**Kick-off: electric two-finger gripper for teaching robots**

The national vocational-training agency is equipping its technical colleges with small collaborative arms. It is tendering for an adaptive two-finger electric gripper: one that pinches flat parts and also closes round jars and tubes. We plan for 400 a year over three years.

**What it must do**
- Open to 120 mm and shut fully. Grip with 60 N per finger at any opening.
- Carry 2 kg, any way up.
- Pinch with gripping faces parallel within 1 degree, unloaded. Enclose round work from 70 mm diameter.
- Travel the full opening in 0.8 s, running free.
- Keep its grip when power fails, and restart without dropping the work or homing.
- Work ten grips a minute through a six-hour college day, at 0 to 40 °C, protected to IP40.

**What it must fit**
- Robot flange ISO 9409-1-50-4-M6.
- The arm's tool port: 24 V, 24 W at most, through a round eight-pole plug, with RS485, CAN, one input and one output.
- At most 270 mm from the robot's face to the tips at any opening, and 210 mm across the open fingers.
- At most 1.3 kg, since the arms lift little.

**What the colleges ask**
- A status light that can be seen from the front.
- A technician with hexagon keys changes a worn gripping face in five minutes, without opening the body.

**Money**
The tender is judged mainly on price. Works cost must stay under €750, tooling included, and nobody promises orders after the third year.

**Means**
We have a general machine shop with sheet-metal work and an assembly room. Within a day's drive there are foundries, forges, plastics and rubber moulders, printing bureaux, spring makers, heat treaters, platers and electronics assemblers. Standard motors, bearings and fasteners come from the usual distributors.

---

**Parallel jaws that can also curl**

Friction comes first. Two kilograms weigh 19.6 N, and two faces at 60 N need a friction coefficient of 19.6 / 120 = 0.16. Soft rubber gives several times that, which leaves something for the arm's acceleration. The harder demand is one pair of fingers that both pinches parallel and closes round a jar.

Jaws on a straight slide would pinch well. Two carriages of about 40 mm, each with 60 mm of travel, need some 200 mm of rail at all times, and they never enclose anything. I choose a parallelogram linkage with two extra joints. The long sides are 62 mm. Swinging from 24 to 93 degrees, they move each pad 62 × (cos 24° − cos 93°) = 60 mm. The short sides are 23 mm.

The outer side is a crank of 26.5 mm and an outer link of 53.4 mm, hinged at B. The inner side is two links of 34 and 28 mm, hinged at a knuckle F. Springs hold both hinges on stops, so a load high on the pad leaves the pads parallel. A load low down lifts B off its stop and the finger curls.

Open, the outermost pivots lie 88.1 mm from the axis with 4.75 mm of link round them, so the fingers span 186 mm.

**Getting 60 N from one motor**

Torque per crank is worst when shut: 60 N × 62 mm = 3.7 Nm. My first thought is a worm between two wheel sectors. The crank axes lie 31.5 mm out, so with a 9 mm worm the sectors need a 27 mm radius. The inner links' fixed pivots are only 23 mm from the crank axes, in the sectors' path.

A central screw avoids that. Its nut pulls each crank's 22 mm inner arm down through a pair of 17 mm links. When shut, the links pull 18 mm from the crank axis, so each pair carries 3,713 / 18 = 207 N and the nut about 405 N. I rate it at 440 N to cover pivot friction, with a 550 N peak.

A ball screw would be efficient, but with a 2 mm lead, 440 N drives it back with about 0.13 Nm, and it needs a brake. A Tr9x1.5 screw has a lead angle of 3.3 degrees against a friction angle near 6 degrees, so it locks. At 36% efficiency, 440 N takes 440 × 1.5 / (2π × 0.36) = 292 Nmm. With old grease at 27% it takes 0.39 Nm.

The price settles the motor. A brushless servo with a gearhead costs several times as much as a 42 mm stepper run closed-loop. The stepper holds 0.48 Nm at 3 A rms in both phases, which is 0.45 Nm at the driver's 4 A peak. The nut's 26.5 mm stroke at 44 mm/s takes 0.6 s at 1,760 rpm. Back-EMF is then 20.8 V of the 24 V, so I need a low-inductance winding.

A double-row angular-contact bearing of 1.4 kN static rating takes the 550 N. An Oldham disc with an end gap keeps thrust off the motor. The screw's top end floats in a small bearing. Two 3 mm rods stop the nut turning, and also dowel the top bearing's seat to the motor mount. Alignment therefore comes from two pieces, each with its bearing seat and rod holes cut in one set-up, and not from the housing.

**Cut from stock, the same left and right**

Dies for two housings might cost €60,000, or €50 on each of 1,200 grippers, and the seats, threads and split face would still need milling. With no orders promised after year three, I cut the metal pieces from stock. The left finger is the right one turned half round, so each link, crank, carrier and fingertip has one drawing and 800 a year.

- **Housings, base plate, wrist flange, palm, mount, top seat:** aluminium 6061, turned or milled. The barrel wall is 2.5 mm.
- **Finger links, carriers, fingertips:** milled 6061; links and carriers are 20 mm wide. The links' slots have corners of 1.7 mm radius, so a 3 mm cutter can sweep them. The cranks are 7075 and turn in pairs of 8 × 16 × 5 bearings.
- **Nut and screw:** phosphor bronze on stainless 303.
- **Drive links and bearing cap:** laser-cut stainless 304, 2 mm thick; the links' holes are reamed.
- **Pins, except the two bought ones fixed in the housing:** stainless 420, turned, hardened and ground, because they run in bushes and in the nut's ears.
- **Pads:** silicone, compression moulded in a simple two-plate mould and bonded to the fingertips.
- **Springs:** coiled from 0.8 mm wire, captive on long polymer bushes.
- **Light guide:** turned polycarbonate, in the barrel's front.

The stop at B needs care. It bears about 8 mm from the pivot, so each 0.01 mm of error turns the outer link by 0.07 degrees, and the linkage enlarges that at the pad. I hold both stop faces and the pivot centres to ±0.02 mm, ream the pivot bores and leave the rest at general tolerance.

**Wires that never reach the fingers**

One board lies on the base plate and carries the controller, driver, position memory and interfaces. A magnet on the motor's rear shaft turns 1.45 mm above its angle sensor. When the supply fails, the controller stores the count of turns; the screw stands still, so the count remains true. A thermal pad takes the driver's heat into the base plate. The pigtail leaves through an M8 gland. The leads have enough slack for the base to come out 35 mm, so their plugs can be reached.

**Putting it together**

The drive is built as one unit: mount, screw, bearing, cap, motor, nut, rods and front link plates. It enters the one-piece barrel from below and is screwed in from behind. Cranks, rear link plates and lower inner links follow from behind, then the rear housing closes the head. The upper inner links, outer links and carriers are pinned on outside. Board, base plate and wrist flange come last. The user takes the flange off, bolts it to the robot, sets the barrel over it and fits four side screws. A fingertip with its pad comes off with one M3 screw.

**Check against the brief**

- *Opening 120 mm to shut:* reached at nominal sizes, with 120 mm between the pads' upper ends. That leaves nothing for tolerances, so the cranks' open stops in the housing must be cut slightly deeper before release.
- *60 N at any opening:* to be tested. It needs 405 N of the rated 440 N before pivot friction, and old grease leaves 0.06 Nm of motor torque.
- *2 kg any way up:* friction is ample. About two-thirds open, the stop at B has least in hand, an estimated 0.2 Nm with the load 35 mm up the pad. To be tested.
- *Parallel within 1 degree:* an estimated 0.5 from stops and pivots. Each pad is also 0.2 mm thinner at its heel, or 0.3 degrees, to make up for pivot play. The tip springs take up that play the same way as a grip does, so each pad leans out by about 0.3 unloaded too: 0.5 + 2 × (0.3 − 0.3) = 0.5. To be tested.
- *Round work from 70 mm:* estimated least diameter 60 mm; to be tested.
- *0.8 s:* 0.6 s plus ramps; to be tested.
- *Grip and position kept without power:* the screw locks on paper, with 3.3 degrees of lead against about 6 of friction; to be tested under vibration, as is the stored count.
- *Duty and temperature:* at 4 A peak the windings make 2 × 2.83² × 0.46 = 7.4 W, so the current drops once the screw holds. To be tested.
- *IP40:* the gaps beside the hubs are 0.85 mm at most; to be tested with the 1 mm wire.
- *Robot flange:* met, with a 31.5 mm spigot, a 6 mm dowel and four holes for M6 screws on a 50 mm circle. *Plug and signals:* provided; to be tested on the arm.
- *24 W:* estimated 0.85 A, or 20 W; to be tested.
- *Length 270 mm:* met, 243 mm at most. *Width 210 mm:* met, 186 mm.
- *Mass 1.3 kg:* the budget is 1.1 kg and the pieces add up to about 1.16 kg with the flange; to be weighed.
- *Light at the front:* met by the 3 mm guide in the barrel's front. *Changing a gripping face:* one screw, outside the body; the five minutes are to be tested.
- *€750:* not costed, so not shown; pieces, tooling, board and assembly have to be priced and added up before release. The stepper, the locking screw without a brake, cutting from stock and the shared finger pieces serve it.

Two dangers to a student's hand need a cure, and both needs are missed so far. The locked jaws cannot be pushed open without power: a hexagon key must be able to turn the screw from outside, after which the jaws need homing. The straight way in, down through the palm, is covered whenever a hand or a jar lies against it. A way that stays clear has to be worked out, with a cover that keeps out the 1 mm wire. For now a 2.5 mm key can take off a fingertip, which frees a hand pinched between the pads, but not an arm that the fingers enclose.

Open, the rated nut force would give over 130 N at a pad. The driver's full 4 A on fresh grease would pull the nut with 440 × 0.45 / 0.292 = 678 N, which is about 200 N at a pad. So the 60 N limit depends on the controller setting current by opening: a second circuit must check that current and cut the motor, at some cost in the board. How that circuit learns the opening when the controller's count of turns is wrong has to be worked out.

One weak spot stays open. A pinch lower than about 27 mm up the pad may curl the tips. The agency must be asked whether flat parts can always be held above that; if not, the links' proportions must change to bring the balance point down. Nothing is sealed against water, which IP40 does not ask for.

The deeper open stops, the key's way to the screw and the second circuit are not in the model that follows, and each holds up release.

design.py (build123d, millimetres) builds the pieces and their assembly, and ends with product, the parts list, where each made piece names the folder of its shop programs. Its other words: bodies: what moves as one, the first standing still; joins: how the copies of a body hold; joints: a tree, each at 0 in the pose drawn; stops: copies that meet at the end of a range; loops: pins that close a linkage; couples: gears, screws, belts and cables; springs: their two ends; cables: drawn only; order: each copy with the way it comes from, and how far; show: about six seconds of the product at work; stands: false if it is held, hung or bolted down; mounted: what a wall, door or bench holds; yearly: how many are made in a year; spec: the ratings, loads, sizes and flows of such a product; drives: what moves each axis; tools: tool points with their payload; tolerances: datums, sizes and fits that matter, by piece. Part 1 of 2:

FILE: design.py
"""Adaptive two-finger servo gripper, 120 mm stroke, 60 N."""
import functools
import math

from build123d import *


def polar(start, length, angle, across=0):
    """The point that lies length from start at that angle, and across to the left of that line."""
    c, s = math.cos(math.radians(angle)), math.sin(math.radians(angle))
    return start[0] + length * c - across * s, start[1] + length * s + across * c


def heading(a, b):
    return math.degrees(math.atan2(b[1] - a[1], b[0] - a[0]))


def tangent(point, centre, radius, side):
    """Where a line from point touches a circle; side 1 lies anticlockwise of the point."""
    return polar(centre, radius, heading(centre, point) + side * math.degrees(math.acos(radius / math.dist(point, centre))))


# Linkage of the right finger, (x, z). A, C, D and E are a parallelogram.
ORIGIN = (0, 0)
OPENING = 120
E = (14.8, 133.3)  # inner link on the housing
LOWER_L, LOWER_ANGLE = 34, 22.4
UPPER_L, UPPER_ANGLE = 28, 26
CARRIER_L, CARRIER_ANGLE = 23, -43.4
CRANK_L, CRANK_ANGLE = 26.5, -35
F = polar(E, LOWER_L, LOWER_ANGLE)
D = polar(F, UPPER_L, UPPER_ANGLE)
C = polar(D, CARRIER_L, CARRIER_ANGLE)
A = polar(E, CARRIER_L, CARRIER_ANGLE)
B = polar(A, CRANK_L, CRANK_ANGLE)
OUTER_L, OUTER_ANGLE = math.dist(B, C), heading(B, C)
SWING = math.degrees(math.acos((D[0] - OPENING / 2 - E[0]) / math.dist(E, D))) - heading(E, D)
WRAP_SWING = 79  # the crank swings past the shut pinch when the fingers wrap a bar of 60 mm, the least that they clamp so
WRAP, WRAP_AT, FOLD, FOLD_AT = 38.1, 0.6, 69, 0.4  # passive travel at B and at F, and the part of the stroke at which each has it

# The nut pulls each crank's inner arm down through a pair of links
ARM_L, ARM_ANGLE, ARM_W, ARM_ROOT, EYE_R = 22, 158, 4, 9, 3.5
LINK_L, LINK_R, LINK_T, LINK_PLAY, EAR_X = 17, 3.2, 2, 0.2, 20
LINK_Y = ARM_W / 2 + LINK_PLAY + LINK_T
LINK_PIN_D, LINK_HEAD_D, LINK_HEAD_T, LINK_PIN_END = 3, 4.6, 0.5, 0.8
CLIP_GROOVE_D, CLIP_GROOVE_W, CLIP_D, CLIP_T = 2.3, 0.65, 6, 0.6  # DIN 6799 2.3
G = polar(A, ARM_L, ARM_ANGLE)


def nut_height(swing):
    x, z = polar(A, ARM_L, ARM_ANGLE + swing)
    return z - math.sqrt(LINK_L**2 - (EAR_X - x) ** 2)


H = (EAR_X, nut_height(0))
STROKE = nut_height(0) - nut_height(SWING)

# Fits
LEAD_IN, PRESS, SLIP, RUNNING, PUSH_FIT, BEARING_FIT, REAM_ROOM = 0.3, 0.02, 0.04, 0.03, 0.01, 0.005, 0.7
SHAFT_TIGHT, GLUE_GAP, COVER_GAP, CRANK_FLOAT, TOP_FLOAT, END_GAP = 0.03, 0.1, 0.1, 0.05, 0.3, 0.3
SLOT_PLAY = 0.12  # a milled key or wing between two milled faces
LINKAGE_BAND = 0.02  # plus or minus, on the fingers' pivot centres and on both faces of the stop at B: these keep the pads parallel
CORNER_R = 1.7  # inside corners of slots and pockets
TAP_DRILL = {2.5: 2.05, 3: 2.5, 4: 3.3, 8: 6.8}
CLEARANCE = {2.5: 2.9, 3: 3.4, 4: 4.5, 6: 6.6}
COUNTERBORE = {2.5: 5.3, 3: 6, 6: 11}
COUNTERSINK_D = 6.72  # ISO 10642 M3

# Fingers
BUSH_D, BUSH_L, ARBOR_L, FLANGE_D, FLANGE_T, ARM_BUSH_D, BUSH_TIGHT = 5.5, 2.25, 9.25, 9.5, 0.75, 4.5, 0.04  # dry bushes
FINGER_W, TONGUE_W, LUGS_W, LUG_GAP, FORK_PLAY = 20, 8, 12, 6.6, 0.2
FORK_W, LUG_FORK_W = TONGUE_W + 2 * FLANGE_T + FORK_PLAY, LUGS_W + 2 * FLANGE_T + FORK_PLAY
INNER_R, OUTER_R = 4.5, 4.75
PIN_D, PIN_L, HEAD_D, HEAD_T, SPANNER_D, SPANNER_PCD = 4, 20.05, 8, 0.8, 1.2, 5.6
PIN_THREAD, PIN_TAP, PIN_DRILL, PIN_SCREW_L, PIN_SEAT_L = 2.5, 7.5, 9, 6, 2.8
WIRE_D, COIL_R, COIL_PITCH, COIL_TURNS, LEG_L = 0.8, 3.6, 0.86, 6, 6.5
COIL_SHIFT = 0.3  # a coil has room to close round its long bush as it winds; the ledge under its leg pushes it off centre
LEG_FLOOR, LEG_POCKET, COIL_ROOM = COIL_SHIFT - COIL_R - WIRE_D / 2, 8, 5  # ledges under the springs' legs
# The tip spring unwinds as the finger shuts, and the stop at C ends its winding 33 degrees past the open pose, at 1470 MPa: 0.64 of the wire's strength
TIP_LEG_ANGLE, TIP_PRELOAD, KNUCKLE_PRELOAD = 165, 105, 42  # each stop holds three times the finger's weight, any way up
NECK_L, LOWER_BACK, LOWER_CORNER, KNUCKLE_STOP, KNUCKLE_STOP_FROM, TIP_FORK_L = 16.8, 5.5, 2, 4.8, 2.5, 6.8
OUTER_SHOULDER, WEB_FROM, WEB_TOP, NOSE_POCKET = 5.7, 6.5, -1, 11.5
POCKET_FROM, POCKET_TO, POCKET_WALL, RIB_W, RIB_H = 12.5, 44.4, 1.7, 2.5, 2
HUB_R, NOSE_L, NOSE_T = 8.5, 9.5, 4  # the crank's hub, and its nose that stops the outer link
CARRIER_IN, CARRIER_OUT, CARRIER_TOP, CARRIER_BEND, RECESS_R = -5.4, 8.9, 10.5, 1.5, 5.5
CARRIER_LEG = [(10.3, -14.7), (8.1, -8), (RECESS_R, -4.3)]
CARRIER_SLOT = polar(polar(C, 0, OUTER_ANGLE, COIL_SHIFT), LEG_L, TIP_LEG_ANGLE, -COIL_R)[1] + WIRE_D / 2 - D[1]
KEY_X, KEY_W, KEY_H, KEY_GAP, TIP_SCREW_X = 2.1, 3, 2, 7, 3
TIP_W, TIP_H, TIP_CORNER, BLADE_T, BLADE_EDGE, PAD_T, PAD_LIFT, PAD_EDGE = 21, 39.5, 6, 6.5, 0.5, 2.5, 0.5, 1
FOOT_W, FOOT_HIGH, FOOT_LOW, FOOT_FILLET, FOOT_EDGE, TIP_SEAT = 12, 15.5, 9.3, 2, 0.8, 7
TIP_TAP, TIP_DRILL = 6.2, 7
PAD_TOE = 0.2  # the pad is thinner at its heel by the 0.3 degrees that the pivots' play lets it lean out
TIP = (D[0] + TIP_SCREW_X, D[1] + CARRIER_TOP)
BLADE_X = OPENING / 2 + PAD_T - TIP[0]

# Housing, outside
BOTTOM_Z, BODY_R, FLARE_Z, FLARE_ANGLE, FLARE_BLEND = 5, 37.5, 73.5, 26, 10
HEAD_Y, SHOULDER_Z, SHOULDER_BLEND, SHOULDER_EDGE = 13, 93, 10, 9
FLAT_X, WAIST_BLEND, LOBE_R, SLOPE_ANGLE, UNDER_ANGLE, TOP_Z, TOP_CORNER, HEAD_EDGE = 38, 8, 10, 47.5, 60, 141.3, 7, 1.5
BULGE, BULGE_SWEEP, BULGE_CROWN, BULGE_BLEND = [(26, 71), (24.5, 95), (19.5, 132)], 200, 13.5, 5.5
FACET_Z, FACET_FOOT = 82, (37.6, 72)  # the side flats turn in toward the barrel
LIGHT_Z, LIGHT_D = 60, 3
COVER_X, COVER_Z, COVER_CORNER, COVER_STEP_Z = 33.2, 63.5, 8.5, 103.5  # the rear housing closes the back of the head

# Wrist flange, the tool's side of ISO 9409-1-50-4-M6
WRIST_Z, WRIST_D, WRIST_PCD, SPIGOT_D, WRIST_PIN_D, WRIST_PIN_L, WRIST_SEAT_Z = 3, 63, 50, 31.5, 6, 8, 6.2
WRIST_ANGLES = range(45, 360, 90)
WRIST_BORE, WRIST_POCKET_D, WRIST_RELIEF_D, WRIST_RELIEF = 24, 36, 56, 0.5
SIDE_SCREW_Z, SIDE_SCREW_R, SIDE_SCREW_L, SIDE_TAP, SIDE_DRILL = 9.4, 37.35, 8, 6.3, 7.5
SIDE_ANGLES = range(-27, 118, 48)

# Housing, inside
BASE_D, BASE_Z, BASE_T, BASE_PCD, BASE_SCREW_L, BASE_TAP, BASE_DRILL = 70, 12.5, 2.5, 61, 8, 7, 8.5
BASE_TOP, BASE_ANGLES = BASE_Z + BASE_T, range(30, 360, 60)
RING_R, RING_Z, BAY_R, BAY_W, BAY_ARC = 27.5, 29.5, 27, 14, 20
ROOM = [(35, RING_Z, 0), (35, 67, 6.5), (22, 80, 6), (22, 97, 0), (17.9, 130, 10.5)]  # radius, height, blend
GLAND_ANGLE, GLAND_Z, GLAND_D, GLAND_PITCH, GLAND_FACE, GLAND_SPOT, GLAND_BAY_R = 60, 22.5, 8, 1.25, 36.8, 13.5, 23
SLOT_X, THROAT, ARM_ROOM_Z, WEB_TIP_X, CLIP_ROOM_Y = 25, 0.5, 129.8, 17.5, 6.2
COVER_SCREWS, COVER_SCREW_Y, COVER_SCREW_L, COVER_TAP, COVER_DRILL = [(27, 129.5), (28, 92)], 9.7, 16, 8, 9.5
LIGHT_SEAT, CUP_D, CUP_L, CUP_BORE = 34.85, 6, 5.5, 4.3

# Drive
MOTOR_W, MOTOR_CORNER_D, MOTOR_L, MOTOR_Z, MOTOR_HOLES, PILOT_D, PILOT_H, SHAFT_D, SHAFT_FLAT = 42.3, 53, 40, 62.5, 31, 22, 2, 5, 2  # NEMA 17
ROTOR_D, ROTOR_L, MOTOR_TAP, MOTOR_RECESS_D, MOTOR_RECESS_H, LEADS_Z = 22, 20, 4.5, 10, 3.3, 44.5
COUPLING_D, COUPLING_HUB_L, COUPLING_L, SET_SCREW_AT, TENON_W, TENON_H = 12, 5, 9, 2.6, 3, 1.7  # Oldham, size 12
CRANK_BEARING, THRUST_BEARING, TOP_BEARING = (8, 16, 5, 10.6), (10, 19, 7, 12.8), (5, 11, 5, 6.9)  # bore, outside, width, inner ring: 688, 3800, 685
CRANK_SHAFT_D, CRANK_COLLAR_D, CRANK_COLLAR_T, BEARING_RELIEF = 10, 11.6, 0.55, 13
COLLAR_D, COLLAR_T, SEAL_D, SHOULDER_D = 12.5, 1.2, 16, 16.5
COUPLING_Z = MOTOR_Z + PILOT_H + END_GAP
THRUST_Z = COUPLING_Z + COUPLING_L + END_GAP + COLLAR_T
CAP_Z = THRUST_Z + THRUST_BEARING[2]
CAP_T, CAP_GRIP, CAP_SCREWS_AT, CAP_TAP, CAP_DRILL = 2, 0.05, 18.6, 7, 8.5
LOCK_D, LOCK_PITCH, LOCK_AF, LOCK_T, LOCK_RELIEF_D, LOCK_RELIEF_L = 10, 0.75, 13, 2.4, 8.9, 1.5
SCREW_D, SCREW_ROOT, LEAD, FLANK, THREAD_TIP = 8.9, 7.2, 1.5, 15, 0.5  # Tr9x1.5, ISO 2904
RUNOUT_Z, RUNOUT_L, RUNOUT_D, THREAD_END, NECK_D = 85, 2.5, 7, 124.5, 6.5
NUT_MINOR, NUT_MAJOR, NUT_W, NUT_L, NUT_LOW, NUT_HIGH, NUT_ARM_HIGH, NUT_ROOT_X, NUT_KNEE_X = 7.5, 9.3, 11, 34, 3.2, 13.7, 9, 11.5, 14.5
NUT_BOSS_L, NUT_EYE_HIGH, NUT_WEB_R, NUT_WEB_HIGH, NUT_SINK = 12, 10.7, 5.2, 6, 1
ROD_Y, ROD_D, ROD_L, ROD_Z = 13.5, 3, 55, 70.5
PLATE_T, PLATE_CORNER, TOWER_X, TOWER_Y, TOWER_CORNER, MOUNT_BLEND = 4, 7.5, 26, 36, 7.5, 4.2
TOWER_Z = CAP_Z - CAP_GRIP
WING_X, WING_W, WING_UNDER, WING_Z, LUG_X, LUG_Z, WING_CORNER = 32, 10, 70, 78, 24.2, 85, 2.2
WING_SCREW, WING_SCREW_L, WING_TAP, WING_DRILL, WING_ROOM_Y = (28, 78.5), 16, 7.5, 9.5, 9.5
SEAT_X, SEAT_Y, SEAT_Z, SEAT_STEP_X, SEAT_STEP_H, SEAT_LEAD, ROOF_Z, ROOF_GAP = 14, 19, 125.5, 9.6, 2.5, 0.8, 139.2, 7
SEAT_RELIEF, PALM_TAP, PALM_DRILL = 8, 5.6, 6.8
SEAT_ROOM, SEAT_EAR_R, SEAT_EAR_T, SEAT_EAR_GAP = 0.2, 3.2, 3, 13

# Palm
PALM_X, PALM_Y, PALM_T, TROUGH_W, TROUGH_H, PALM_SCREWS, PALM_SEAT, PALM_TONGUE = 17, 24, 3.2, 11, 0.7, 12, -0.1, 1.9

# Electrics
POST_D, POST_H, BOARD_T, BOARD_GAP, BOARD_HOLE = 5.5, 0.8, 1.6, 0.8, 2.7
BOARD_SCREWS = [polar(ORIGIN, 22, angle) for angle in (90, 210, 330)]
BOARD_Z = BASE_TOP + POST_H
BOARD_TOP = BOARD_Z + BOARD_T
SENSOR_H, SENSOR_GAP, MAGNET_D, MAGNET_T = 1.75, 1.45, 6, 2.5  # the sensor reads at 0.5 to 3 mm
MAGNET_Z = BOARD_TOP + SENSOR_H + SENSOR_GAP
HOLDER_D, HOLDER_CUP, HOLDER_HUB, HOLDER_TRIM = 8, 2, 2.2, 0.5
DRIVER_AT, THERMAL_PAD, THERMAL_PAD_T = (-12.5, 0), 12, 1  # the board squeezes the pad by a fifth
SOCKETS = {"Host": (27, 0, 16.4, 6.4, 8.4, 2.5), "Motor": (26, 180, 15.7, 4.5, 9.9, 7), "Light": (29, 300, 5.8, 4.3, 4.1, 2.5)}  # radius, angle, length, width, height, plug above it
SOCKET_WALL, SOCKET_FLOOR = 0.6, 1
CABLE_D, PIGTAIL_L, PIGTAIL_ANGLE, CONNECTOR_D, CONNECTOR_L, GLAND_H = 5, 176, 46, 14, 55, 14
LOOP_Z, LOOP_R = 59, 3.7  # slack in the leads: the base plate comes out 35 mm to reach their plugs

DOWN, UP = (Align.CENTER, Align.CENTER, Align.MAX), (Align.CENTER, Align.CENTER, Align.MIN)
RIGHTWARD, LEFTWARD, HANGING = (Align.MIN, Align.CENTER), (Align.MAX, Align.CENTER), (Align.CENTER, Align.MAX)


def front(point, y):
    """A place at (x, z) on a face that looks toward -y."""
    return Plane((point[0], y, point[1]), z_dir=(0, -1, 0))


def back(point, y):
    return Plane((point[0], y, point[1]), z_dir=(0, 1, 0))


def top(point, z):
    return Plane((*point, z), z_dir=(0, 0, 1))


def bottom(point, z):
    return Plane((*point, z), z_dir=(0, 0, -1))


def outward(angle, radius, z):
    """A place on a round face about the body's axis."""
    return Plane((*polar(ORIGIN, radius, angle), z), z_dir=(*polar(ORIGIN, 1, angle), 0))


def both(point):
    return [point, (-point[0], point[1])]


def at(sketch, *points):
    """The sketch's corners at these points."""
    return [v for v in sketch.vertices() if any(math.dist((v.X, v.Y), p) < 0.01 for p in points)]


def hole(place, d, depth, lead=LEAD_IN):
    with Locations(place):
        Cylinder(d / 2, depth, align=DOWN, mode=Mode.SUBTRACT)
        if lead:
            Cone(d / 2, d / 2 + lead, lead, align=DOWN, mode=Mode.SUBTRACT)


def tapped_hole(place, d, thread, drilled):
    hole(place, TAP_DRILL[d], drilled, 0)
    hole(place, d, thread, 0)


def countersunk_hole(place, depth, proud=0):
    """For an M3 screw whose head lies at place; the face may stand proud of it."""
    hole(place.offset(proud), CLEARANCE[3], depth + proud, (COUNTERSINK_D - CLEARANCE[3]) / 2 + proud)


def pivot_hole(point, d, width):
    """A reamed hole through a tongue or fork of that width, with a lead-in on each side."""
    hole(front(point, -width / 2), d, width)
    hole(back(point, width / 2), d, width)


def slot(start, end, width, floor=-20, y=0):
    """A pocket from start to end along x, open toward +z down to floor."""
    with BuildSketch(Plane.XY.offset(floor)) as outline:
        with Locations(((start + end) / 2, y)):
            RectangleRounded(end - start, width, CORNER_R)
    extrude(outline.sketch, amount=40, mode=Mode.SUBTRACT)


def turned(profile):
    """The half section of a turned piece, from (diameter, z) corners."""
    with BuildSketch(Plane.XZ) as section:
        Polygon(*[(d / 2, z) for d, z in profile], align=None)
    return section.sketch


def thread_groove(root_r, open_r, tip, start, turns):
    """The turns of a right-hand trapezoidal groove that passes +x at height start."""
    half = tip / 2 + abs(open_r - root_r) * math.tan(math.radians(FLANK))
    with BuildPart(mode=Mode.PRIVATE) as one_turn:
        with BuildLine():
            path = Helix(LEAD, LEAD, (root_r + open_r) / 2)
        with BuildSketch(Plane.XZ):
            Polygon((root_r, -tip / 2), (open_r, -half), (open_r, half), (root_r, tip / 2), align=None)
        sweep(path=path, is_frenet=True)
    return [Pos(0, 0, start + k * LEAD) * one_turn.part for k in range(turns)]


# ---------------------------------------------------------------- housing
@functools.cache
def skin():
    """The body's outside: a flared cylinder, two shoulders, the head's outline and the bulge."""
    high = TOP_Z + 2
    with BuildPart() as body:
        with BuildSketch(Plane.XZ) as trunk:
            Polygon((0, BOTTOM_Z), (BODY_R, BOTTOM_Z), (BODY_R, FLARE_Z), (BODY_R + (high - FLARE_Z) * math.tan(math.radians(FLARE_ANGLE)), high), (0, high), align=None)
            fillet(at(trunk, (BODY_R, FLARE_Z)), FLARE_BLEND)
        revolve(axis=Axis.Z)
        with BuildSketch(Plane.YZ) as side:
            half = [(HEAD_Y + BODY_R, -1), (HEAD_Y + BODY_R, SHOULDER_Z - BODY_R), (HEAD_Y, SHOULDER_Z), (HEAD_Y, high + 1)]
            Polygon(*half, *[(-y, z) for y, z in reversed(half)], align=None)
            fillet(at(side, *both((HEAD_Y, SHOULDER_Z))), SHOULDER_BLEND)
        extrude(amount=3 * BODY_R, both=True, mode=Mode.INTERSECT)
        fillet([e for e in body.edges() if BOTTOM_Z + 1 < e.bounding_box().min.Z < TOP_Z and abs(e.center().Y) > HEAD_Y - 1 and e.geom_type != GeomType.LINE], SHOULDER_EDGE)
        with BuildSketch(Plane.XZ) as outline:
            upper, lower = polar(A, LOBE_R, 90 - SLOPE_ANGLE), polar(A, LOBE_R, UNDER_ANGLE - 90)
            waist = (FLAT_X, lower[1] - (lower[0] - FLAT_X) * math.tan(math.radians(UNDER_ANGLE)))
            lobe = polar(upper, LOBE_R * math.tan(math.radians(180 - SLOPE_ANGLE - UNDER_ANGLE) / 2), -SLOPE_ANGLE)
            corner = (upper[0] - (TOP_Z - upper[1]) / math.tan(math.radians(SLOPE_ANGLE)), TOP_Z)
            half = [(FACET_FOOT[0], -1), FACET_FOOT, (FLAT_X, FACET_Z), waist, lobe, corner]
            Polygon(*half, *[(-x, z) for x, z in reversed(half)], align=None)
            for point, radius in (waist, WAIST_BLEND), (lobe, LOBE_R), (corner, TOP_CORNER):
                fillet(at(outline, *both(point)), radius)
        extrude(amount=2 * BODY_R, both=True, mode=Mode.INTERSECT)
        rim = [e for e in body.edges() if e.bounding_box().min.Z > FACET_FOOT[1] and (abs(e.center().X) > FACET_FOOT[0] or e.center().Z > waist[1])]
        fillet([e for e in rim if e.geom_type != GeomType.LINE or abs(e.center().Y) > 0.01], HEAD_EDGE)
        with BuildSketch(Plane.XZ) as bulge:
            Polygon((0, BULGE[0][1]), *BULGE, (0, BULGE[-1][1]), align=None)
            fillet(at(bulge, BULGE[2]), BULGE_CROWN)
            fillet(at(bulge, BULGE[1]), BULGE_SWEEP)
        revolve(axis=Axis.Z)
        fillet(body.edges(Select.NEW), BULGE_BLEND)
    return body.part


def room_section():
    """Half section of the room round motor, mount and nut"""
    with BuildSketch() as room:
        Polygon((0, RING_Z), *[(r, z) for r, z, _ in ROOM], (0, ROOM[-1][1]), align=None)
        for r, z, blend in ROOM:
            if blend:
                fillet(at(room, (r, z)), blend)
    return room.sketch


def base_opening(gap=0):
    """The opening between the six base screws; the bay behind the gland is shallow"""
    with BuildSketch() as opening:
        Circle(RING_R - gap)
        for angle in range(0, 360, 60):
            SlotArc(Edge.make_circle(GLAND_BAY_R if angle == GLAND_ANGLE else BAY_R, start_angle=angle - BAY_ARC / 2, end_angle=angle + BAY_ARC / 2), BAY_W - 2 * gap)
    return opening.sketch


def finger_slots():
    """Room for cranks, drive links and inner links; the cranks' lower faces are the open stop."""
    shut, wide = CRANK_ANGLE + WRAP_SWING, ARM_ROOT / 2 + THROAT
    with BuildSketch() as slots:
        under = polar(A, 0, ARM_ANGLE + WRAP_SWING, wide)
        bend = (SLOT_X, under[1] - (under[0] - SLOT_X) * math.tan(math.radians(ARM_ANGLE + WRAP_SWING)))
        over = polar(A, 0, ARM_ANGLE, -wide)
        web = (WEB_TIP_X, over[1] + (WEB_TIP_X - over[0]) * math.tan(math.radians(ARM_ANGLE)))
        floor = polar(E, 0, LOWER_ANGLE, -INNER_R - THROAT)
        floor = (WEB_TIP_X, floor[1] + (WEB_TIP_X - floor[0]) * math.tan(math.radians(LOWER_ANGLE)))
        inner = E[0] - INNER_R - THROAT
        Polygon((0, WING_Z), (SLOT_X, WING_Z), bend, under, over, web, floor, polar(floor, 40, LOWER_ANGLE), (inner, TOP_Z + 5), (inner, ARM_ROOM_Z), (0, ARM_ROOM_Z), align=None)
        fillet(at(slots, bend), 2 * CORNER_R)
        Polygon(polar(A, 0, CRANK_ANGLE, -OUTER_R), polar(A, 20, CRANK_ANGLE, -OUTER_R), polar(A, 20, shut, OUTER_R + THROAT), polar(A, 0, shut, OUTER_R + THROAT), align=None)
        with Locations(A):
            Circle(HUB_R + THROAT)
        mirror(about=Plane.YZ)
    return slots.sketch


def wing_pocket():
    """The motor mount's wings slide up into it from the motor's room"""
    with BuildSketch() as pocket:
        with Locations((0, LUG_Z)):
            RectangleRounded(2 * WING_X, LUG_Z - MOTOR_Z, MOUNT_BLEND, align=HANGING)
    return pocket.sketch


def wing_room():
    """Clears the wings and their screws' heads"""
    with BuildSketch() as room:
        with Locations((0, LUG_Z + THROAT)):
            Rectangle(2 * BODY_R + 10, LUG_Z, align=HANGING)
    return room.sketch


def clip_room():
    """Clears the link pins' heads, ends and clips along their way"""
    reach = CLIP_D / 2 + 1
    with BuildSketch() as room:
        half = [(EAR_X + reach, WING_Z), (EAR_X + reach, H[1]), (G[0] + reach, ARM_ROOM_Z)]
        Polygon(*half, *[(-x, z) for x, z in reversed(half)], align=None)
        fillet(room.vertices(), 2 * CORNER_R)
    return room.sketch


def seat_pocket(room=0):
    """Takes the top bearing's seat and, through the roof, the palm's tongue"""
    with BuildSketch() as pocket:
        with Locations((0, ROOF_Z)):
            RectangleRounded(SEAT_X + 2 * room, ROOF_Z - SEAT_Z + 3, WING_CORNER, align=HANGING)
            Rectangle(ROOF_GAP, 16)
    return pocket.sketch


def cover_outline(gap=0):
    """The rear housing seen from behind: it lies between the side flats, and takes the head's full width above them"""
    half = [(COVER_X - gap, COVER_Z + gap), (COVER_X - gap, COVER_STEP_Z + gap), (2 * BODY_R, COVER_STEP_Z + gap), (2 * BODY_R, 2 * TOP_Z)]
    with BuildSketch() as outline:
        Polygon(*half, *[(-x, z) for x, z in reversed(half)], align=None)
        fillet(at(outline, *both(half[0])), COVER_CORNER - gap)
        fillet(at(outline, *both(half[1])), MOUNT_BLEND + gap)
    return outline.sketch


@functools.cache
def shell():
    with BuildPart() as body:
        add(skin())
        revolve(Plane.XZ * room_section(), Axis.Z, mode=Mode.SUBTRACT)
    return body.part


def front_pockets():
    return {"the fingers' slots": (finger_slots(), FORK_W / 2), "the wings' seats": (wing_pocket(), WING_W / 2), "the link pins' room": (clip_room(), CLIP_ROOM_Y),
            "the top seat's pocket": (seat_pocket(), SEAT_Y / 2)}


def rear_pockets():
    return {"the wings' room": (wing_room(), WING_ROOM_Y), "the fingers' slots": (finger_slots(), FORK_W / 2), "the link pins' room": (clip_room(), CLIP_ROOM_Y),
            "the top seat's pocket": (seat_pocket(END_GAP), SEAT_Y / 2 + END_GAP)}


def head_inside(pockets, bearing_fit, pin_fit):
    """Pockets, crank bearings' seats and inner pivots, cut toward -y from the split face"""
    for pocket, depth in pockets.values():
        extrude(Plane.XZ * pocket, amount=depth, dir=(0, -1, 0), mode=Mode.SUBTRACT)
    for point in both(A):
        hole(back(point, -FORK_W / 2), CRANK_BEARING[1] + bearing_fit, CRANK_BEARING[2] + CRANK_FLOAT)
        hole(back(point, -FORK_W / 2), BEARING_RELIEF, CRANK_BEARING[2] + 0.5, 0)
    for point in both(E):
        hole(back(point, -FORK_W / 2), PIN_D + pin_fit, (FINGER_W - FORK_W) / 2 + REAM_ROOM)


COVER_SCREW_POINTS = [point for centre in COVER_SCREWS for point in both(centre)]


def make_front_housing():
    """Barrel, side flats and the head's front in one piece. The drive goes in from below, the cranks from behind"""
    with BuildPart() as housing:
        add(shell())
        extrude(Plane.XZ * cover_outline(), amount=2 * BODY_R, dir=(0, 1, 0), mode=Mode.SUBTRACT)
        hole(bottom(ORIGIN, BOTTOM_Z), BASE_D, BASE_TOP - BOTTOM_Z)
        extrude(base_opening(), amount=RING_Z + 1, mode=Mode.SUBTRACT)
        head_inside(front_pockets(), PUSH_FIT, -PRESS)
        hole(front((0, LIGHT_Z), -BODY_R), LIGHT_D, BODY_R - RING_R, 0)
        for angle in BASE_ANGLES:
            tapped_hole(bottom(polar(ORIGIN, BASE_PCD / 2, angle), BASE_TOP), 3, BASE_TAP, BASE_DRILL)
        for point in COVER_SCREW_POINTS:
            tapped_hole(back(point, 0), 3, COVER_TAP, COVER_DRILL)
        for point in both(WING_SCREW):
            tapped_hole(back(point, -WING_W / 2), 4, WING_TAP, WING_DRILL)
        for angle in SIDE_ANGLES:  # for the wrist flange
            countersunk_hole(outward(angle, SIDE_SCREW_R, SIDE_SCREW_Z), BODY_R - RING_R, BODY_R - SIDE_SCREW_R)
        hole(outward(GLAND_ANGLE, BODY_R, GLAND_Z), GLAND_SPOT, BODY_R - GLAND_FACE, 0)  # cable gland
        hole(outward(GLAND_ANGLE, BODY_R, GLAND_Z), GLAND_D, BODY_R - RING_R, 0)
    return housing.part


def make_rear_housing():
    """The back of the head, lying toward -y. The two inner pins alone locate it; its bearing seats have play"""
    with BuildPart() as housing:
        add(shell())
        extrude(Plane.XZ * cover_outline(COVER_GAP), amount=2 * BODY_R, dir=(0, -1, 0), mode=Mode.INTERSECT)
        head_inside(rear_pockets(), SLIP, RUNNING)
        for point in COVER_SCREW_POINTS:
            hole(back(point, 0), CLEARANCE[3], COVER_SCREW_Y, 0)
            hole(back(point, -COVER_SCREW_Y), COUNTERBORE[3], BODY_R, 0)
    return housing.part


def wrist_profiles():
    """The wrist flange's outside and inside, each from the robot's end up."""
    spigot, rim = SPIGOT_D - PRESS, BASE_D - SLIP
    return ([(spigot - 1, 0), (spigot, 0.5), (spigot, WRIST_Z), (WRIST_D, WRIST_Z), (WRIST_D, BOTTOM_Z), (rim - 0.6, BOTTOM_Z), (rim, BOTTOM_Z + 0.3), (rim, BASE_Z - 0.5), (rim - 1, BASE_Z)],
            [(WRIST_BORE, 0), (WRIST_BORE, WRIST_SEAT_Z), (WRIST_POCKET_D, WRIST_SEAT_Z), (WRIST_POCKET_D, BASE_Z - WRIST_RELIEF), (WRIST_RELIEF_D, BASE_Z - WRIST_RELIEF), (WRIST_RELIEF_D, BASE_Z)])


def make_wrist_flange():
    """The tool's side of ISO 9409-1-50-4-M6: spigot, dowel and four counterbored holes. It is bolted to the robot first, with M6 x 10 screws; then the
    barrel goes over its rim and takes four screws from the side. A moment of 10 Nm shears the outer two with 210 N each, a tenth of what they bear"""
    outside, inside = wrist_profiles()
    with BuildPart() as flange:
        revolve(turned(outside + inside[::-1]), Axis.Z)
        for angle in WRIST_ANGLES:
            hole(top(polar(ORIGIN, WRIST_PCD / 2, angle), BASE_Z), CLEARANCE[6], BASE_Z, 0)
            hole(top(polar(ORIGIN, WRIST_PCD / 2, angle), BASE_Z), COUNTERBORE[6], BASE_Z - WRIST_SEAT_Z, 0)
        hole(bottom((WRIST_PCD / 2, 0), WRIST_Z), WRIST_PIN_D - PRESS, WRIST_PIN_L - WRIST_Z + REAM_ROOM)
        for angle in SIDE_ANGLES:
            tapped_hole(outward(angle, BASE_D / 2, SIDE_SCREW_Z), 3, SIDE_TAP, SIDE_DRILL)
    return flange.part


def base_profile():
    d = BASE_D - 2 * SLIP
    return [(d, BASE_Z), (d, BASE_TOP - LEAD_IN), (d - 2 * LEAD_IN, BASE_TOP)]


def make_base_plate():
    """Closes the body above the wrist flange, carries the board and shields it from the flange's screws"""
    with BuildPart() as plate:
        revolve(turned([(0, BASE_Z), *base_profile(), (0, BASE_TOP)]), Axis.Z)
        with Locations(*[(x, y, BASE_TOP) for x, y in BOARD_SCREWS]):
            Cylinder(POST_D / 2, POST_H, align=UP)
        for point in BOARD_SCREWS:
            hole(top(point, BOARD_Z), 2.5, BOARD_Z - BASE_Z, 0)
        for angle in BASE_ANGLES:
            countersunk_hole(bottom(polar(ORIGIN, BASE_PCD / 2, angle), BASE_Z), BASE_T)
    return plate.part


def make_palm_plate():
    with BuildPart() as palm:
        Box(PALM_X, PALM_Y, PALM_T, align=UP)
        with Locations((0, 0, PALM_T)):
            Box(TROUGH_W, PALM_Y, TROUGH_H, align=DOWN, mode=Mode.SUBTRACT)
        with BuildSketch():  # tongue in the housing's roof
            RectangleRounded(ROOF_GAP - 0.1, SEAT_Y - 0.1, 1)
        extrude(amount=-PALM_TONGUE)
        for y in -PALM_SCREWS / 2, PALM_SCREWS / 2:
            hole(top((0, y), PALM_T), COUNTERBORE[2.5], PALM_T - PALM_SEAT, 0)
            hole(top((0, y), PALM_T), CLEARANCE[2.5], PALM_T + PALM_TONGUE, 0)
    return palm.part


def light_guide_profile():
    d, bore, stem = LIGHT_D - GLUE_GAP, LIGHT_D + GLUE_GAP, BODY_R - LIGHT_SEAT
    return [(0, -CUP_L + CUP_BORE), (bore, -CUP_L + CUP_BORE), (bore, -CUP_L), (CUP_D, -CUP_L), (CUP_D, 0), (d, 0), (d, stem), (0, stem)]


def make_light_guide():
    with BuildPart() as guide:
        revolve(turned(light_guide_profile()), Axis.Z)
        with Locations((0, 0, BODY_R - LIGHT_SEAT)):
            Sphere((LIGHT_D - GLUE_GAP) / 2, arc_size1=0, align=UP)
    return guide.part


# ---------------------------------------------------------------- drive
MOTOR_SCREWS = [(x * MOTOR_HOLES / 2, y * MOTOR_HOLES / 2) for x in (-1, 1) for y in (-1, 1)]
CAP_SCREWS = [(x * CAP_SCREWS_AT / 2, y * CAP_SCREWS_AT / 2) for x in (-1, 1) for y in (-1, 1)]
RODS = [(0, -ROD_Y), (0, ROD_Y)]


def make_motor_mount():
    """Plate for the motor, tower for the thrust bearing, and two wings whose round lugs lead into the front housing and are screwed to it"""
    end = WING_X - SLOT_PLAY / 2
    with BuildPart() as mount:
        with BuildSketch(Plane.XY.offset(MOTOR_Z)):
            RectangleRounded(MOTOR_W, MOTOR_W, PLATE_CORNER)
        extrude(amount=PLATE_T)
        with BuildSketch(Plane.XY.offset(MOTOR_Z)) as cross:
            RectangleRounded(TOWER_X, TOWER_Y, TOWER_CORNER)
            Rectangle(MOTOR_W, WING_W)
            fillet([v for v in cross.vertices() if abs(abs(v.X) - TOWER_X / 2) < 0.01 and abs(v.Y) < WING_W / 2 + 0.01], MOUNT_BLEND)
        extrude(amount=WING_Z - MOTOR_Z)
        with BuildSketch(Plane.XY.offset(MOTOR_Z)):
            RectangleRounded(TOWER_X, TOWER_Y, TOWER_CORNER)
        extrude(amount=TOWER_Z - MOTOR_Z)
        with BuildSketch(Plane.XZ) as wings:
            Polygon((0, WING_UNDER), (end, WING_UNDER), (end, LUG_Z), (LUG_X, LUG_Z), (LUG_X, WING_Z), (0, WING_Z), align=None)
            fillet(at(wings, (end, LUG_Z)), MOUNT_BLEND + LEAD_IN)
            mirror(about=Plane.YZ)
        extrude(amount=WING_W / 2, both=True)
        hole(top(ORIGIN, TOWER_Z), SHOULDER_D, TOWER_Z - MOTOR_Z, 0)
        hole(top(ORIGIN, TOWER_Z), THRUST_BEARING[1] + PUSH_FIT, TOWER_Z - THRUST_Z)
        hole(bottom(ORIGIN, MOTOR_Z), PILOT_D, PILOT_H + END_GAP, 0.5)
        for point in MOTOR_SCREWS:
            hole(bottom(point, MOTOR_Z), CLEARANCE[3], PLATE_T, 0)
        for point in CAP_SCREWS:
            tapped_hole(top(point, TOWER_Z), 3, CAP_TAP, CAP_DRILL)
        for point in RODS:
            hole(top(point, TOWER_Z), ROD_D - PRESS, TOWER_Z - ROD_Z + REAM_ROOM)
        for point in both(WING_SCREW):
            hole(front(point, -WING_W / 2), CLEARANCE[4], WING_W, 0)
    return mount.part


def make_bearing_cap():
    """Clamps the thrust bearing's outer ring, which stands a little proud of the tower"""
    with BuildPart() as cap:
        with BuildSketch():
            RectangleRounded(TOWER_X, TOWER_Y, TOWER_CORNER)
            Circle(SHOULDER_D / 2, mode=Mode.SUBTRACT)
            with Locations(*CAP_SCREWS):
                Circle(CLEARANCE[3] / 2, mode=Mode.SUBTRACT)
            with Locations(*RODS):
                Circle(CLEARANCE[ROD_D] / 2, mode=Mode.SUBTRACT)
        extrude(amount=CAP_T)
    return cap.part


def make_top_seat():
    """Holds the upper bearing, in which the screw's journal floats. The two guide rods dowel its ears to the motor mount, which sets both bearings in line;
    it has room all round in its pocket, and the palm's screws draw it up against the roof"""
    wide, long, high = SEAT_X - 2 * SEAT_ROOM, SEAT_Y - 2 * SEAT_ROOM, ROOF_Z - SEAT_Z
    with BuildPart() as seat:
        Box(wide, long, high - SEAT_STEP_H, align=UP)
        chamfer(seat.edges().filter_by(Axis.Z), SEAT_LEAD)
        Box(SEAT_STEP_X, long, high, align=UP)
        with BuildSketch():
            root = (wide / 2, long / 2 - SEAT_LEAD)
            half = [(wide / 2, SEAT_EAR_GAP / 2), root, tangent(root, RODS[1], SEAT_EAR_R, 1)]
            Polygon(*half, *[(-x, y) for x, y in reversed(half)], align=None)
            with Locations(RODS[1]):
                Circle(SEAT_EAR_R)
            mirror(about=Plane.XZ)
        extrude(amount=SEAT_EAR_T, dir=(0, 0, -1))
        for point in RODS:
            hole(bottom(point, -SEAT_EAR_T), ROD_D + RUNNING, SEAT_EAR_T)
        hole(bottom(ORIGIN, 0), TOP_BEARING[1] - BEARING_FIT, TOP_BEARING[2])
        hole(bottom(ORIGIN, 0), SEAT_RELIEF, TOP_BEARING[2] + TOP_FLOAT, 0)
        for y in -PALM_SCREWS / 2, PALM_SCREWS / 2:
            tapped_hole(top((0, y), high), 2.5, PALM_TAP, PALM_DRILL)
    return seat.part


def screw_profile():
    """The lead screw's outline before threading, from the motor's end up."""
    low, relief, end = THRUST_Z - COLLAR_T - TENON_H, CAP_Z - END_GAP, SEAT_Z + TOP_BEARING[2] - TOP_FLOAT
    seat, journal = THRUST_BEARING[0] + BEARING_FIT, TOP_BEARING[0] - 2 * BEARING_FIT
    return [(COLLAR_D, low), (COLLAR_D, THRUST_Z), (seat, THRUST_Z), (seat, relief - LOCK_RELIEF_L), (LOCK_RELIEF_D, relief - LOCK_RELIEF_L), (LOCK_RELIEF_D, relief),
            (LOCK_D, relief), (LOCK_D, RUNOUT_Z - LEAD_IN), (LOCK_D - 2 * LEAD_IN, RUNOUT_Z),
            (RUNOUT_D, RUNOUT_Z), (RUNOUT_D, RUNOUT_Z + RUNOUT_L), (SCREW_D, RUNOUT_Z + RUNOUT_L), (SCREW_D, THREAD_END - (SCREW_D - NECK_D) / 2),
            (NECK_D, THREAD_END), (NECK_D, SEAT_Z - TOP_FLOAT), (journal, SEAT_Z - TOP_FLOAT), (journal, end - 0.3), (journal - 0.6, end)]


def make_lead_screw():
    """Tr9x1.5, one start, right hand: its lead angle of 3.3 degrees holds the grip without power. A lock nut clamps the thrust bearing against
    its collar, and its tenon slides in the Oldham disc with an end gap, so that no thrust reaches the motor"""
    profile = screw_profile()
    start = RUNOUT_Z + RUNOUT_L - LEAD / 2
    grooves = thread_groove(SCREW_ROOT / 2, SCREW_D / 2 + 0.3, THREAD_TIP, start, math.ceil((THREAD_END - start) / LEAD))
    with BuildPart() as screw:
        revolve(turned([(0, profile[0][1]), *profile, (0, profile[-1][1])]), Axis.Z)
        for groove in grooves:
            add(groove, mode=Mode.SUBTRACT)
        with Locations((0, 0, profile[0][1])), GridLocations(TENON_W + COLLAR_D, 1, 2, 1):
            Box(COLLAR_D, COLLAR_D, TENON_H, align=UP, mode=Mode.SUBTRACT)
    return screw.part


NUT_THREAD_START = NUT_LOW + (RUNOUT_Z + RUNOUT_L - H[1] - NUT_LOW) % LEAD - 2 * LEAD


def make_drive_nut():
    """Bronze nut with two ears for the drive links and two long reamed eyes for the guide rods. The cranks' eyes pass its sides by 0.5,
    and its threaded boss rises between the top seat's ears. Below the links' way, wide webs blend each arm's root into the body.
    Both mouths are countersunk past the thread's root, so that its end turns leave no feather edge"""
    grooves = thread_groove(NUT_MAJOR / 2, NUT_MINOR / 2 - 0.3, THREAD_TIP, NUT_THREAD_START, math.ceil((NUT_HIGH - NUT_THREAD_START) / LEAD) + 1)
    with BuildPart() as nut:
        for blend, high in (WING_CORNER, NUT_ARM_HIGH), (NUT_WEB_R, NUT_WEB_HIGH):
            with BuildSketch(Plane.XY.offset(NUT_LOW)) as cross:
                SlotOverall(NUT_L, NUT_W, rotation=90)
                Rectangle(2 * NUT_ROOT_X, ARM_W)
                fillet([v for v in cross.vertices() if abs(abs(v.X) - NUT_W / 2) < 0.01 and abs(v.Y) < ARM_W / 2 + 0.01], blend)
            extrude(amount=high - NUT_LOW)
        with BuildSketch(Plane.XZ) as ears:
            ear, knee, root = (EAR_X, 0), (NUT_KNEE_X, NUT_LOW), (NUT_ROOT_X, NUT_ARM_HIGH)
            Polygon((0, NUT_LOW), knee, tangent(knee, ear, EYE_R, 1), tangent(root, ear, EYE_R, -1), root, (0, NUT_ARM_HIGH), align=None)
            with Locations(ear):
                Circle(EYE_R)
            fillet(at(ears, knee), WING_CORNER)
            mirror(about=Plane.YZ)
        extrude(amount=ARM_W / 2, both=True)
        with BuildSketch(Plane.XY.offset(NUT_LOW)):
            SlotOverall(NUT_L, NUT_W, rotation=90)
        extrude(amount=NUT_EYE_HIGH - NUT_LOW)
        with Locations((0, 0, NUT_LOW)):
            Box(NUT_W, NUT_BOSS_L, NUT_HIGH - NUT_LOW, align=UP)
        for point in both(ear):
            hole(front(point, -ARM_W / 2), LINK_PIN_D + PUSH_FIT, ARM_W)
        for point in RODS:
            hole(top(point, NUT_EYE_HIGH), ROD_D + RUNNING, NUT_EYE_HIGH - NUT_LOW)
        for mouth in top(ORIGIN, NUT_HIGH), bottom(ORIGIN, NUT_LOW):
            hole(mouth, NUT_MINOR, NUT_HIGH - NUT_LOW, NUT_SINK)
        for groove in grooves:
            add(groove, mode=Mode.SUBTRACT)
    return nut.part


def make_drive_link():
    """Side plate between nut and crank. As in a chain's joining link, the front plate carries both pins and the rear one is clipped on"""
    with BuildPart() as link:
        with BuildSketch():
            SlotCenterPoint((LINK_L / 2, 0), ORIGIN, 2 * LINK_R)
        extrude(amount=LINK_T)
        for point in ORIGIN, (LINK_L, 0):
            hole(top(point, LINK_T), LINK_PIN_D, LINK_T)
    return link.part


def link_pin_profile():
    d, seat, groove = LINK_PIN_D - 2 * PUSH_FIT, LINK_PIN_D + PRESS, -2 * LINK_Y
    end = groove - CLIP_GROOVE_W - LINK_PIN_END
    return [(d - 0.6, end), (d, end + 0.3), (d, groove - CLIP_GROOVE_W), (CLIP_GROOVE_D, groove - CLIP_GROOVE_W), (CLIP_GROOVE_D, groove), (d, groove),
            (d, -LINK_T - 0.1), (seat, -LINK_T), (seat, 0), (LINK_HEAD_D, 0), (LINK_HEAD_D, LINK_HEAD_T)]


def make_link_pin():
    """Pressed into the front plate up to its head; the groove for its clip sets the link's side play"""
    profile = link_pin_profile()
    with BuildPart() as pin:
        revolve(turned([(0, profile[0][1]), *profile, (0, profile[-1][1])]), Axis.Z)
    return pin.part


def crank_shaft_profile():
    middle, journal, face, end = CRANK_SHAFT_D + SHAFT_TIGHT, CRANK_BEARING[0] + BEARING_FIT, FORK_W / 2, FORK_W / 2 + CRANK_BEARING[2] - 0.1
    collar = -TONGUE_W / 2
    return [(journal - 0.8, -end), (journal, 0.4 - end), (journal, -face), (CRANK_SHAFT_D, -face), (CRANK_SHAFT_D, collar - CRANK_COLLAR_T), (CRANK_COLLAR_D, collar - CRANK_COLLAR_T),
            (CRANK_COLLAR_D, collar), (middle, collar), (middle, face - 0.3), (middle - 0.6, face), (journal, face), (journal, end - 0.4), (journal - 0.8, end)]


def make_crank_shaft():
    """Pressed through the crank up to its collar; its shoulders meet the bearings' inner rings"""
    profile = crank_shaft_profile()
    with BuildPart() as shaft:
        revolve(turned([(0, profile[0][1]), *profile, (0, profile[-1][1])]), Axis.Z)
    return shaft.part


HOLDER_BORES = [(MAGNET_D + SLIP, -HOLDER_CUP), (MAGNET_D + SLIP, 0), (SHAFT_D + SLIP, 0), (SHAFT_D + SLIP, HOLDER_HUB)]


def make_magnet_holder():
    """Centres the magnet on the motor's shaft. While its glue sets, a gauge on the motor's front face gives its height"""
    with BuildPart() as holder:
        revolve(turned([*HOLDER_BORES, (HOLDER_D, HOLDER_HUB), (HOLDER_D, -HOLDER_CUP)]), Axis.Z)
    return holder.part


# ---------------------------------------------------------------- finger: x runs from pivot to pivot, +z is the inner face
def make_crank():
    end, link, arm = (CRANK_L, 0), OUTER_ANGLE - CRANK_ANGLE, ARM_ANGLE - CRANK_ANGLE
    eye = polar(ORIGIN, ARM_L, arm)
    with BuildPart() as crank:
        with BuildSketch(Plane.XZ) as lever:
            SlotCenterPoint((CRANK_L / 2, 0), ORIGIN, 2 * OUTER_R)
            Circle(HUB_R)
            nose = [polar(end, along, link, across) for along, across in ((0, WEB_TOP), (NOSE_L, WEB_TOP), (NOSE_L, WEB_TOP + NOSE_T), (0, WEB_TOP + NOSE_T))]
            Polygon(*nose, align=None)
            fillet([v for v in lever.vertices() if 0 < v.Y < OUTER_R + 0.01 and CRANK_L - 4 < v.X < CRANK_L + 3 and abs(v.X - CRANK_L) > 0.01], CORNER_R)
            fillet([v for v in lever.vertices() if abs(math.hypot(v.X, v.Y) - HUB_R) < 0.01 and v.X > 0], CORNER_R)
            fillet(at(lever, nose[2]), 2)
        extrude(amount=TONGUE_W / 2, both=True)
        with BuildSketch(Plane.XZ) as inner_arm:
            left, right = polar(ORIGIN, 0, arm, ARM_ROOT / 2), polar(ORIGIN, 0, arm, -ARM_ROOT / 2)
            Polygon(right, tangent(right, eye, EYE_R, 1), tangent(left, eye, EYE_R, -1), left, align=None)
            with Locations(eye):
                Circle(EYE_R)
            Circle(HUB_R)
            fillet([v for v in inner_arm.vertices() if abs(math.hypot(v.X, v.Y) - HUB_R) < 0.01 and v.X < 0], CORNER_R)
        extrude(amount=ARM_W / 2, both=True)
        pivot_hole(ORIGIN, CRANK_SHAFT_D, TONGUE_W)
        pivot_hole(end, BUSH_D, TONGUE_W)
        pivot_hole(eye, ARM_BUSH_D, ARM_W)
    return crank.part

def make_outer_link():
    shoulder, wide = OUTER_L - OUTER_SHOULDER, (FINGER_W - RIB_W) / 2 - POCKET_WALL
    with BuildPart() as link:
        with BuildSketch(Plane.XZ) as side:
            Rectangle(shoulder, 2 * OUTER_R, align=RIGHTWARD)
            Circle(OUTER_R)
            fillet(at(side, (shoulder, OUTER_R)), 2)
        extrude(amount=FINGER_W / 2, both=True)
        with BuildSketch(Plane.XZ):
            SlotCenterPoint((OUTER_L / 2, 0), ORIGIN, 2 * OUTER_R)
        extrude(amount=LUGS_W / 2, both=True)
        with Locations(((POCKET_FROM + POCKET_TO) / 2, 0, OUTER_R)):
            Box(POCKET_TO - POCKET_FROM - 2 * CORNER_R, RIB_W, RIB_H, align=UP)
        for y in -(RIB_W + wide) / 2, (RIB_W + wide) / 2:
            slot(POCKET_FROM, POCKET_TO, wide, WEB_TOP, y)
        slot(-10, WEB_FROM, FORK_W)
        slot(-10, NOSE_POCKET, FORK_W, WEB_TOP)
        slot(OUTER_L - COIL_ROOM, OUTER_L + 10, LUG_GAP)
        slot(OUTER_L - LEG_POCKET, OUTER_L + 10, LUG_GAP, LEG_FLOOR)
        pivot_hole(ORIGIN, PIN_D, FINGER_W)
        pivot_hole((OUTER_L, 0), BUSH_D, LUGS_W)
    return link.part


def make_lower_link():
    end, kink = (LOWER_L, 0), UPPER_ANGLE - LOWER_ANGLE
    stop = polar(end, KNUCKLE_STOP, kink, -KNUCKLE_STOP_FROM)  # the cheeks butt on the upper link's shoulder
    heel = polar(stop, (stop[1] + LOWER_BACK) / math.cos(math.radians(kink)), kink - 90)
    with BuildPart() as link:
        with BuildSketch(Plane.XZ) as side:
            Polygon((NECK_L, -LOWER_BACK), heel, stop, tangent(stop, end, INNER_R, 1), (LOWER_L, INNER_R), (NECK_L, INNER_R), align=None)
            with Locations(end):
                Circle(INNER_R)
            fillet(at(side, (NECK_L, INNER_R), (NECK_L, -LOWER_BACK)), LOWER_CORNER)
        extrude(amount=FINGER_W / 2, both=True)
        with BuildSketch(Plane.XZ):
            SlotCenterPoint((LOWER_L / 2, 0), ORIGIN, 2 * INNER_R)
        extrude(amount=TONGUE_W / 2, both=True)
        slot(LOWER_L - COIL_ROOM, LOWER_L + 10, LUG_FORK_W)
        slot(LOWER_L - LEG_POCKET, LOWER_L + 10, LUG_FORK_W, LEG_FLOOR)
        pivot_hole(ORIGIN, BUSH_D, TONGUE_W)
        pivot_hole(end, PIN_D, FINGER_W)
    return link.part


def make_upper_link():
    with BuildPart() as link:
        with BuildSketch(Plane.XZ):
            with Locations((UPPER_L, 0)):
                Rectangle(UPPER_L - KNUCKLE_STOP, 2 * INNER_R, align=LEFTWARD)
                Circle(INNER_R)
        extrude(amount=FINGER_W / 2, both=True)
        with BuildSketch(Plane.XZ):
            SlotCenterPoint((UPPER_L / 2, 0), ORIGIN, 2 * INNER_R)
        extrude(amount=LUGS_W / 2, both=True)
        slot(-10, COIL_ROOM, LUG_GAP)
        slot(-10, LEG_POCKET, LUG_GAP, LEG_FLOOR)
        slot(UPPER_L - TIP_FORK_L, UPPER_L + 10, FORK_W)
        pivot_hole(ORIGIN, BUSH_D, LUGS_W)
        pivot_hole((UPPER_L, 0), PIN_D, FINGER_W)
    return link.part


def make_carrier():
    """Upright about pivot D: a tongue for the inner link, a fork for the outer link, a key for the fingertip."""
    end, bend = polar(ORIGIN, CARRIER_L, CARRIER_ANGLE), (CARRIER_OUT, CARRIER_BEND)
    with BuildPart() as carrier:
        with BuildSketch(Plane.XZ) as side:
            Polygon((CARRIER_IN, CARRIER_TOP), (CARRIER_IN, RECESS_R), (RECESS_R, RECESS_R), *reversed(CARRIER_LEG), tangent(CARRIER_LEG[0], end, OUTER_R, 1),
                    tangent(bend, end, OUTER_R, -1), bend, (CARRIER_OUT, CARRIER_TOP), align=None)
            with Locations(end):
                Circle(OUTER_R)
            fillet(at(side, (RECESS_R, RECESS_R)), RECESS_R)
            fillet(at(side, bend), MOUNT_BLEND)
        extrude(amount=FINGER_W / 2, both=True)
        with BuildSketch(Plane.XZ) as tongue:
            add(side.sketch_local)
            Polygon((CARRIER_IN, CARRIER_IN), (CARRIER_OUT, CARRIER_IN), (CARRIER_OUT, 0), (RECESS_R, CARRIER_TOP), (CARRIER_IN, CARRIER_TOP), align=None)
            fillet([v for v in tongue.vertices() if abs(v.Y - CARRIER_IN) < 0.01 and v.X > 0], WING_CORNER)
            fillet(at(tongue, (CARRIER_IN, CARRIER_IN)), -CARRIER_IN)
        extrude(amount=TONGUE_W / 2, both=True)
        with Locations((end[0], 0, CARRIER_SLOT)):
            Box(20, LUG_FORK_W, 20, align=DOWN, mode=Mode.SUBTRACT)
        with Locations((KEY_X, 0, CARRIER_TOP)):
            Box(KEY_W - SLOT_PLAY, FINGER_W, KEY_H, align=UP)
            Box(KEY_W, KEY_GAP, KEY_H, align=UP, mode=Mode.SUBTRACT)
        tapped_hole(top((TIP_SCREW_X, 0), CARRIER_TOP), 3, TIP_TAP, TIP_DRILL)
        pivot_hole(ORIGIN, BUSH_D, TONGUE_W)
        pivot_hole(end, PIN_D, FINGER_W)
    return carrier.part


def blade_outline(lift=0):
    with BuildSketch() as blade:
        Polygon((-TIP_W / 2, lift), (TIP_W / 2, lift), (TIP_W / 2, TIP_H), (-TIP_W / 2, TIP_H), align=None)
        fillet(at(blade, *both((TIP_W / 2, TIP_H))), TIP_CORNER)
    return blade.sketch


def make_fingertip():
    """Upright about its screw, with the pad's face toward -x. It is pushed outward against its key while the screw is tightened."""
    rear, heel = BLADE_X + BLADE_T, CARRIER_OUT - TIP_SCREW_X
    with BuildPart() as tip:
        extrude(Plane.YZ.offset(BLADE_X) * blade_outline(), amount=BLADE_T, dir=(1, 0, 0))
        chamfer(tip.edges().group_by(Axis.X)[-1].filter_by(lambda e: e.center().Z > 1), BLADE_EDGE)
        with BuildSketch(Plane.XZ):
            Polygon((rear, 0), (heel, 0), (heel, FOOT_LOW), (rear, FOOT_HIGH), align=None)
        extrude(amount=FOOT_W / 2, both=True)
        chamfer(tip.edges(Select.LAST).filter_by(Plane.XZ).group_by(Axis.Z)[-1], FOOT_EDGE)
        fillet([e for e in tip.edges() if abs(e.center().X - rear) < 0.01 and abs(e.center().Y) < FOOT_W / 2 + 0.01 and 1 < e.center().Z < FOOT_HIGH + 0.01], FOOT_FILLET)
        with Locations((KEY_X - TIP_SCREW_X, 0, 0)):
            Box(KEY_W, FINGER_W, KEY_H + 0.2, align=UP, mode=Mode.SUBTRACT)
        hole(bottom(ORIGIN, 0), CLEARANCE[3], TIP_SEAT, 0)
        hole(bottom(ORIGIN, TIP_SEAT), COUNTERBORE[3], FOOT_HIGH, 0)
    return tip.part


def make_pad():
    """Bonded face on z = 0, gripping face up."""
    with BuildPart() as pad:
        extrude(blade_outline(PAD_LIFT), amount=PAD_T + PAD_TOE, dir=(0, 0, 1))
        split(bisect_by=Plane((0, TIP_H - PAD_EDGE / 2, PAD_T), z_dir=(0, -PAD_TOE, TIP_H)), keep=Keep.BOTTOM)
        fillet(pad.faces().sort_by(Axis.Z)[-1].edges().filter_by(lambda e: e.center().Y > PAD_LIFT + 1), PAD_EDGE)
    return pad.part


PIVOT_HEAD = [(HEAD_D, 0), (HEAD_D, HEAD_T - 0.2), (HEAD_D - 0.4, HEAD_T)]
PIN_PROFILE = [(PIN_D - PUSH_FIT - 2 * LEAD_IN, -PIN_L), (PIN_D - PUSH_FIT, LEAD_IN - PIN_L), (PIN_D - PUSH_FIT, -PIN_SEAT_L - 0.1), (PIN_D + PRESS, -PIN_SEAT_L), (PIN_D + PRESS, 0), *PIVOT_HEAD]


def make_pivot_pin():
    """Pressed into the fork's front cheek up to its head, so that it turns in the bushes only and needs no holding while its screw goes in.
    Hardened, tempered and ground: a push of 200 N on the fingertip bends the pin at B with 330 MPa"""
    with BuildPart() as pin:
        revolve(turned([(0, -PIN_L), *PIN_PROFILE, (0, HEAD_T)]), Axis.Z)
        tapped_hole(bottom(ORIGIN, -PIN_L), PIN_THREAD, PIN_TAP, PIN_DRILL)
        with PolarLocations(SPANNER_PCD / 2, 2, 90):
            Cylinder(SPANNER_D / 2, HEAD_T, align=UP, mode=Mode.SUBTRACT)
    return pin.part


TIP_COIL = 360 * COIL_TURNS + TIP_LEG_ANGLE - OUTER_ANGLE
KNUCKLE_COIL = 360 * COIL_TURNS + UPPER_ANGLE - LOWER_ANGLE


def torsion_spring(degrees):
    """The first leg runs along +x into a coil about z, which winds up as the joint leaves its stop."""
    high = COIL_PITCH * degrees / 360
    with BuildPart() as spring:
        with BuildLine() as wire:
            coil = Helix(COIL_PITCH, high, COIL_R, center=(0, 0, -high / 2)).rotate(Axis.Z, -90)
        path = Wire([Edge.make_line(coil @ 0 - (coil % 0) * LEG_L, coil @ 0), *coil.edges(), Edge.make_line(coil @ 1, coil @ 1 + (coil % 1) * LEG_L)])
        with BuildSketch(Plane(path @ 0, z_dir=path % 0)):
            Circle(WIRE_D / 2)
        sweep(path=path)
    return spring.part


def make_tip_spring():
    return torsion_spring(TIP_COIL)


def make_knuckle_spring():
    return torsion_spring(KNUCKLE_COIL)


def board_outline():
    with BuildSketch() as board:
        add(base_opening(BOARD_GAP))
        fillet([v for v in board.vertices() if abs(math.hypot(v.X, v.Y) - RING_R + BOARD_GAP) < 0.01 and abs(v.Y) > 1], 1)
    return board.sketch


def make_control_board():
    """Controller, stepper driver, angle sensor and bus interfaces"""
    with BuildPart() as board:
        extrude(board_outline(), amount=BOARD_T, dir=(0, 0, 1))
        with Locations(*BOARD_SCREWS):
            Cylinder(BOARD_HOLE / 2, BOARD_T, align=UP, mode=Mode.SUBTRACT)
    return board.part


# ---------------------------------------------------------------- bought parts
def make_ring(bore, outside, width, broken=None):
    with BuildPart() as ring:
        Cylinder(outside / 2, width, align=UP)
        Cylinder(bore / 2, width, align=UP, mode=Mode.SUBTRACT)
        if broken:
            chamfer(ring.edges().filter_by(GeomType.CIRCLE).filter_by(lambda e: abs(e.radius - broken / 2) < 0.01), LEAD_IN)
    return ring.part


def make_bearing(bore, outside, width, inner):
    return make_ring(bore, inner, width, bore), make_ring(inner + 0.2, outside, width, outside)


def make_thrust_bearing():
    """The seals lie below the rings' faces."""
    inner, plain = make_bearing(*THRUST_BEARING)
    with BuildPart() as outer:
        add(plain)
        hole(bottom(ORIGIN, 0), SEAL_D, END_GAP, 0)
        hole(top(ORIGIN, THRUST_BEARING[2]), SEAL_D, END_GAP, 0)
    return inner, outer.part
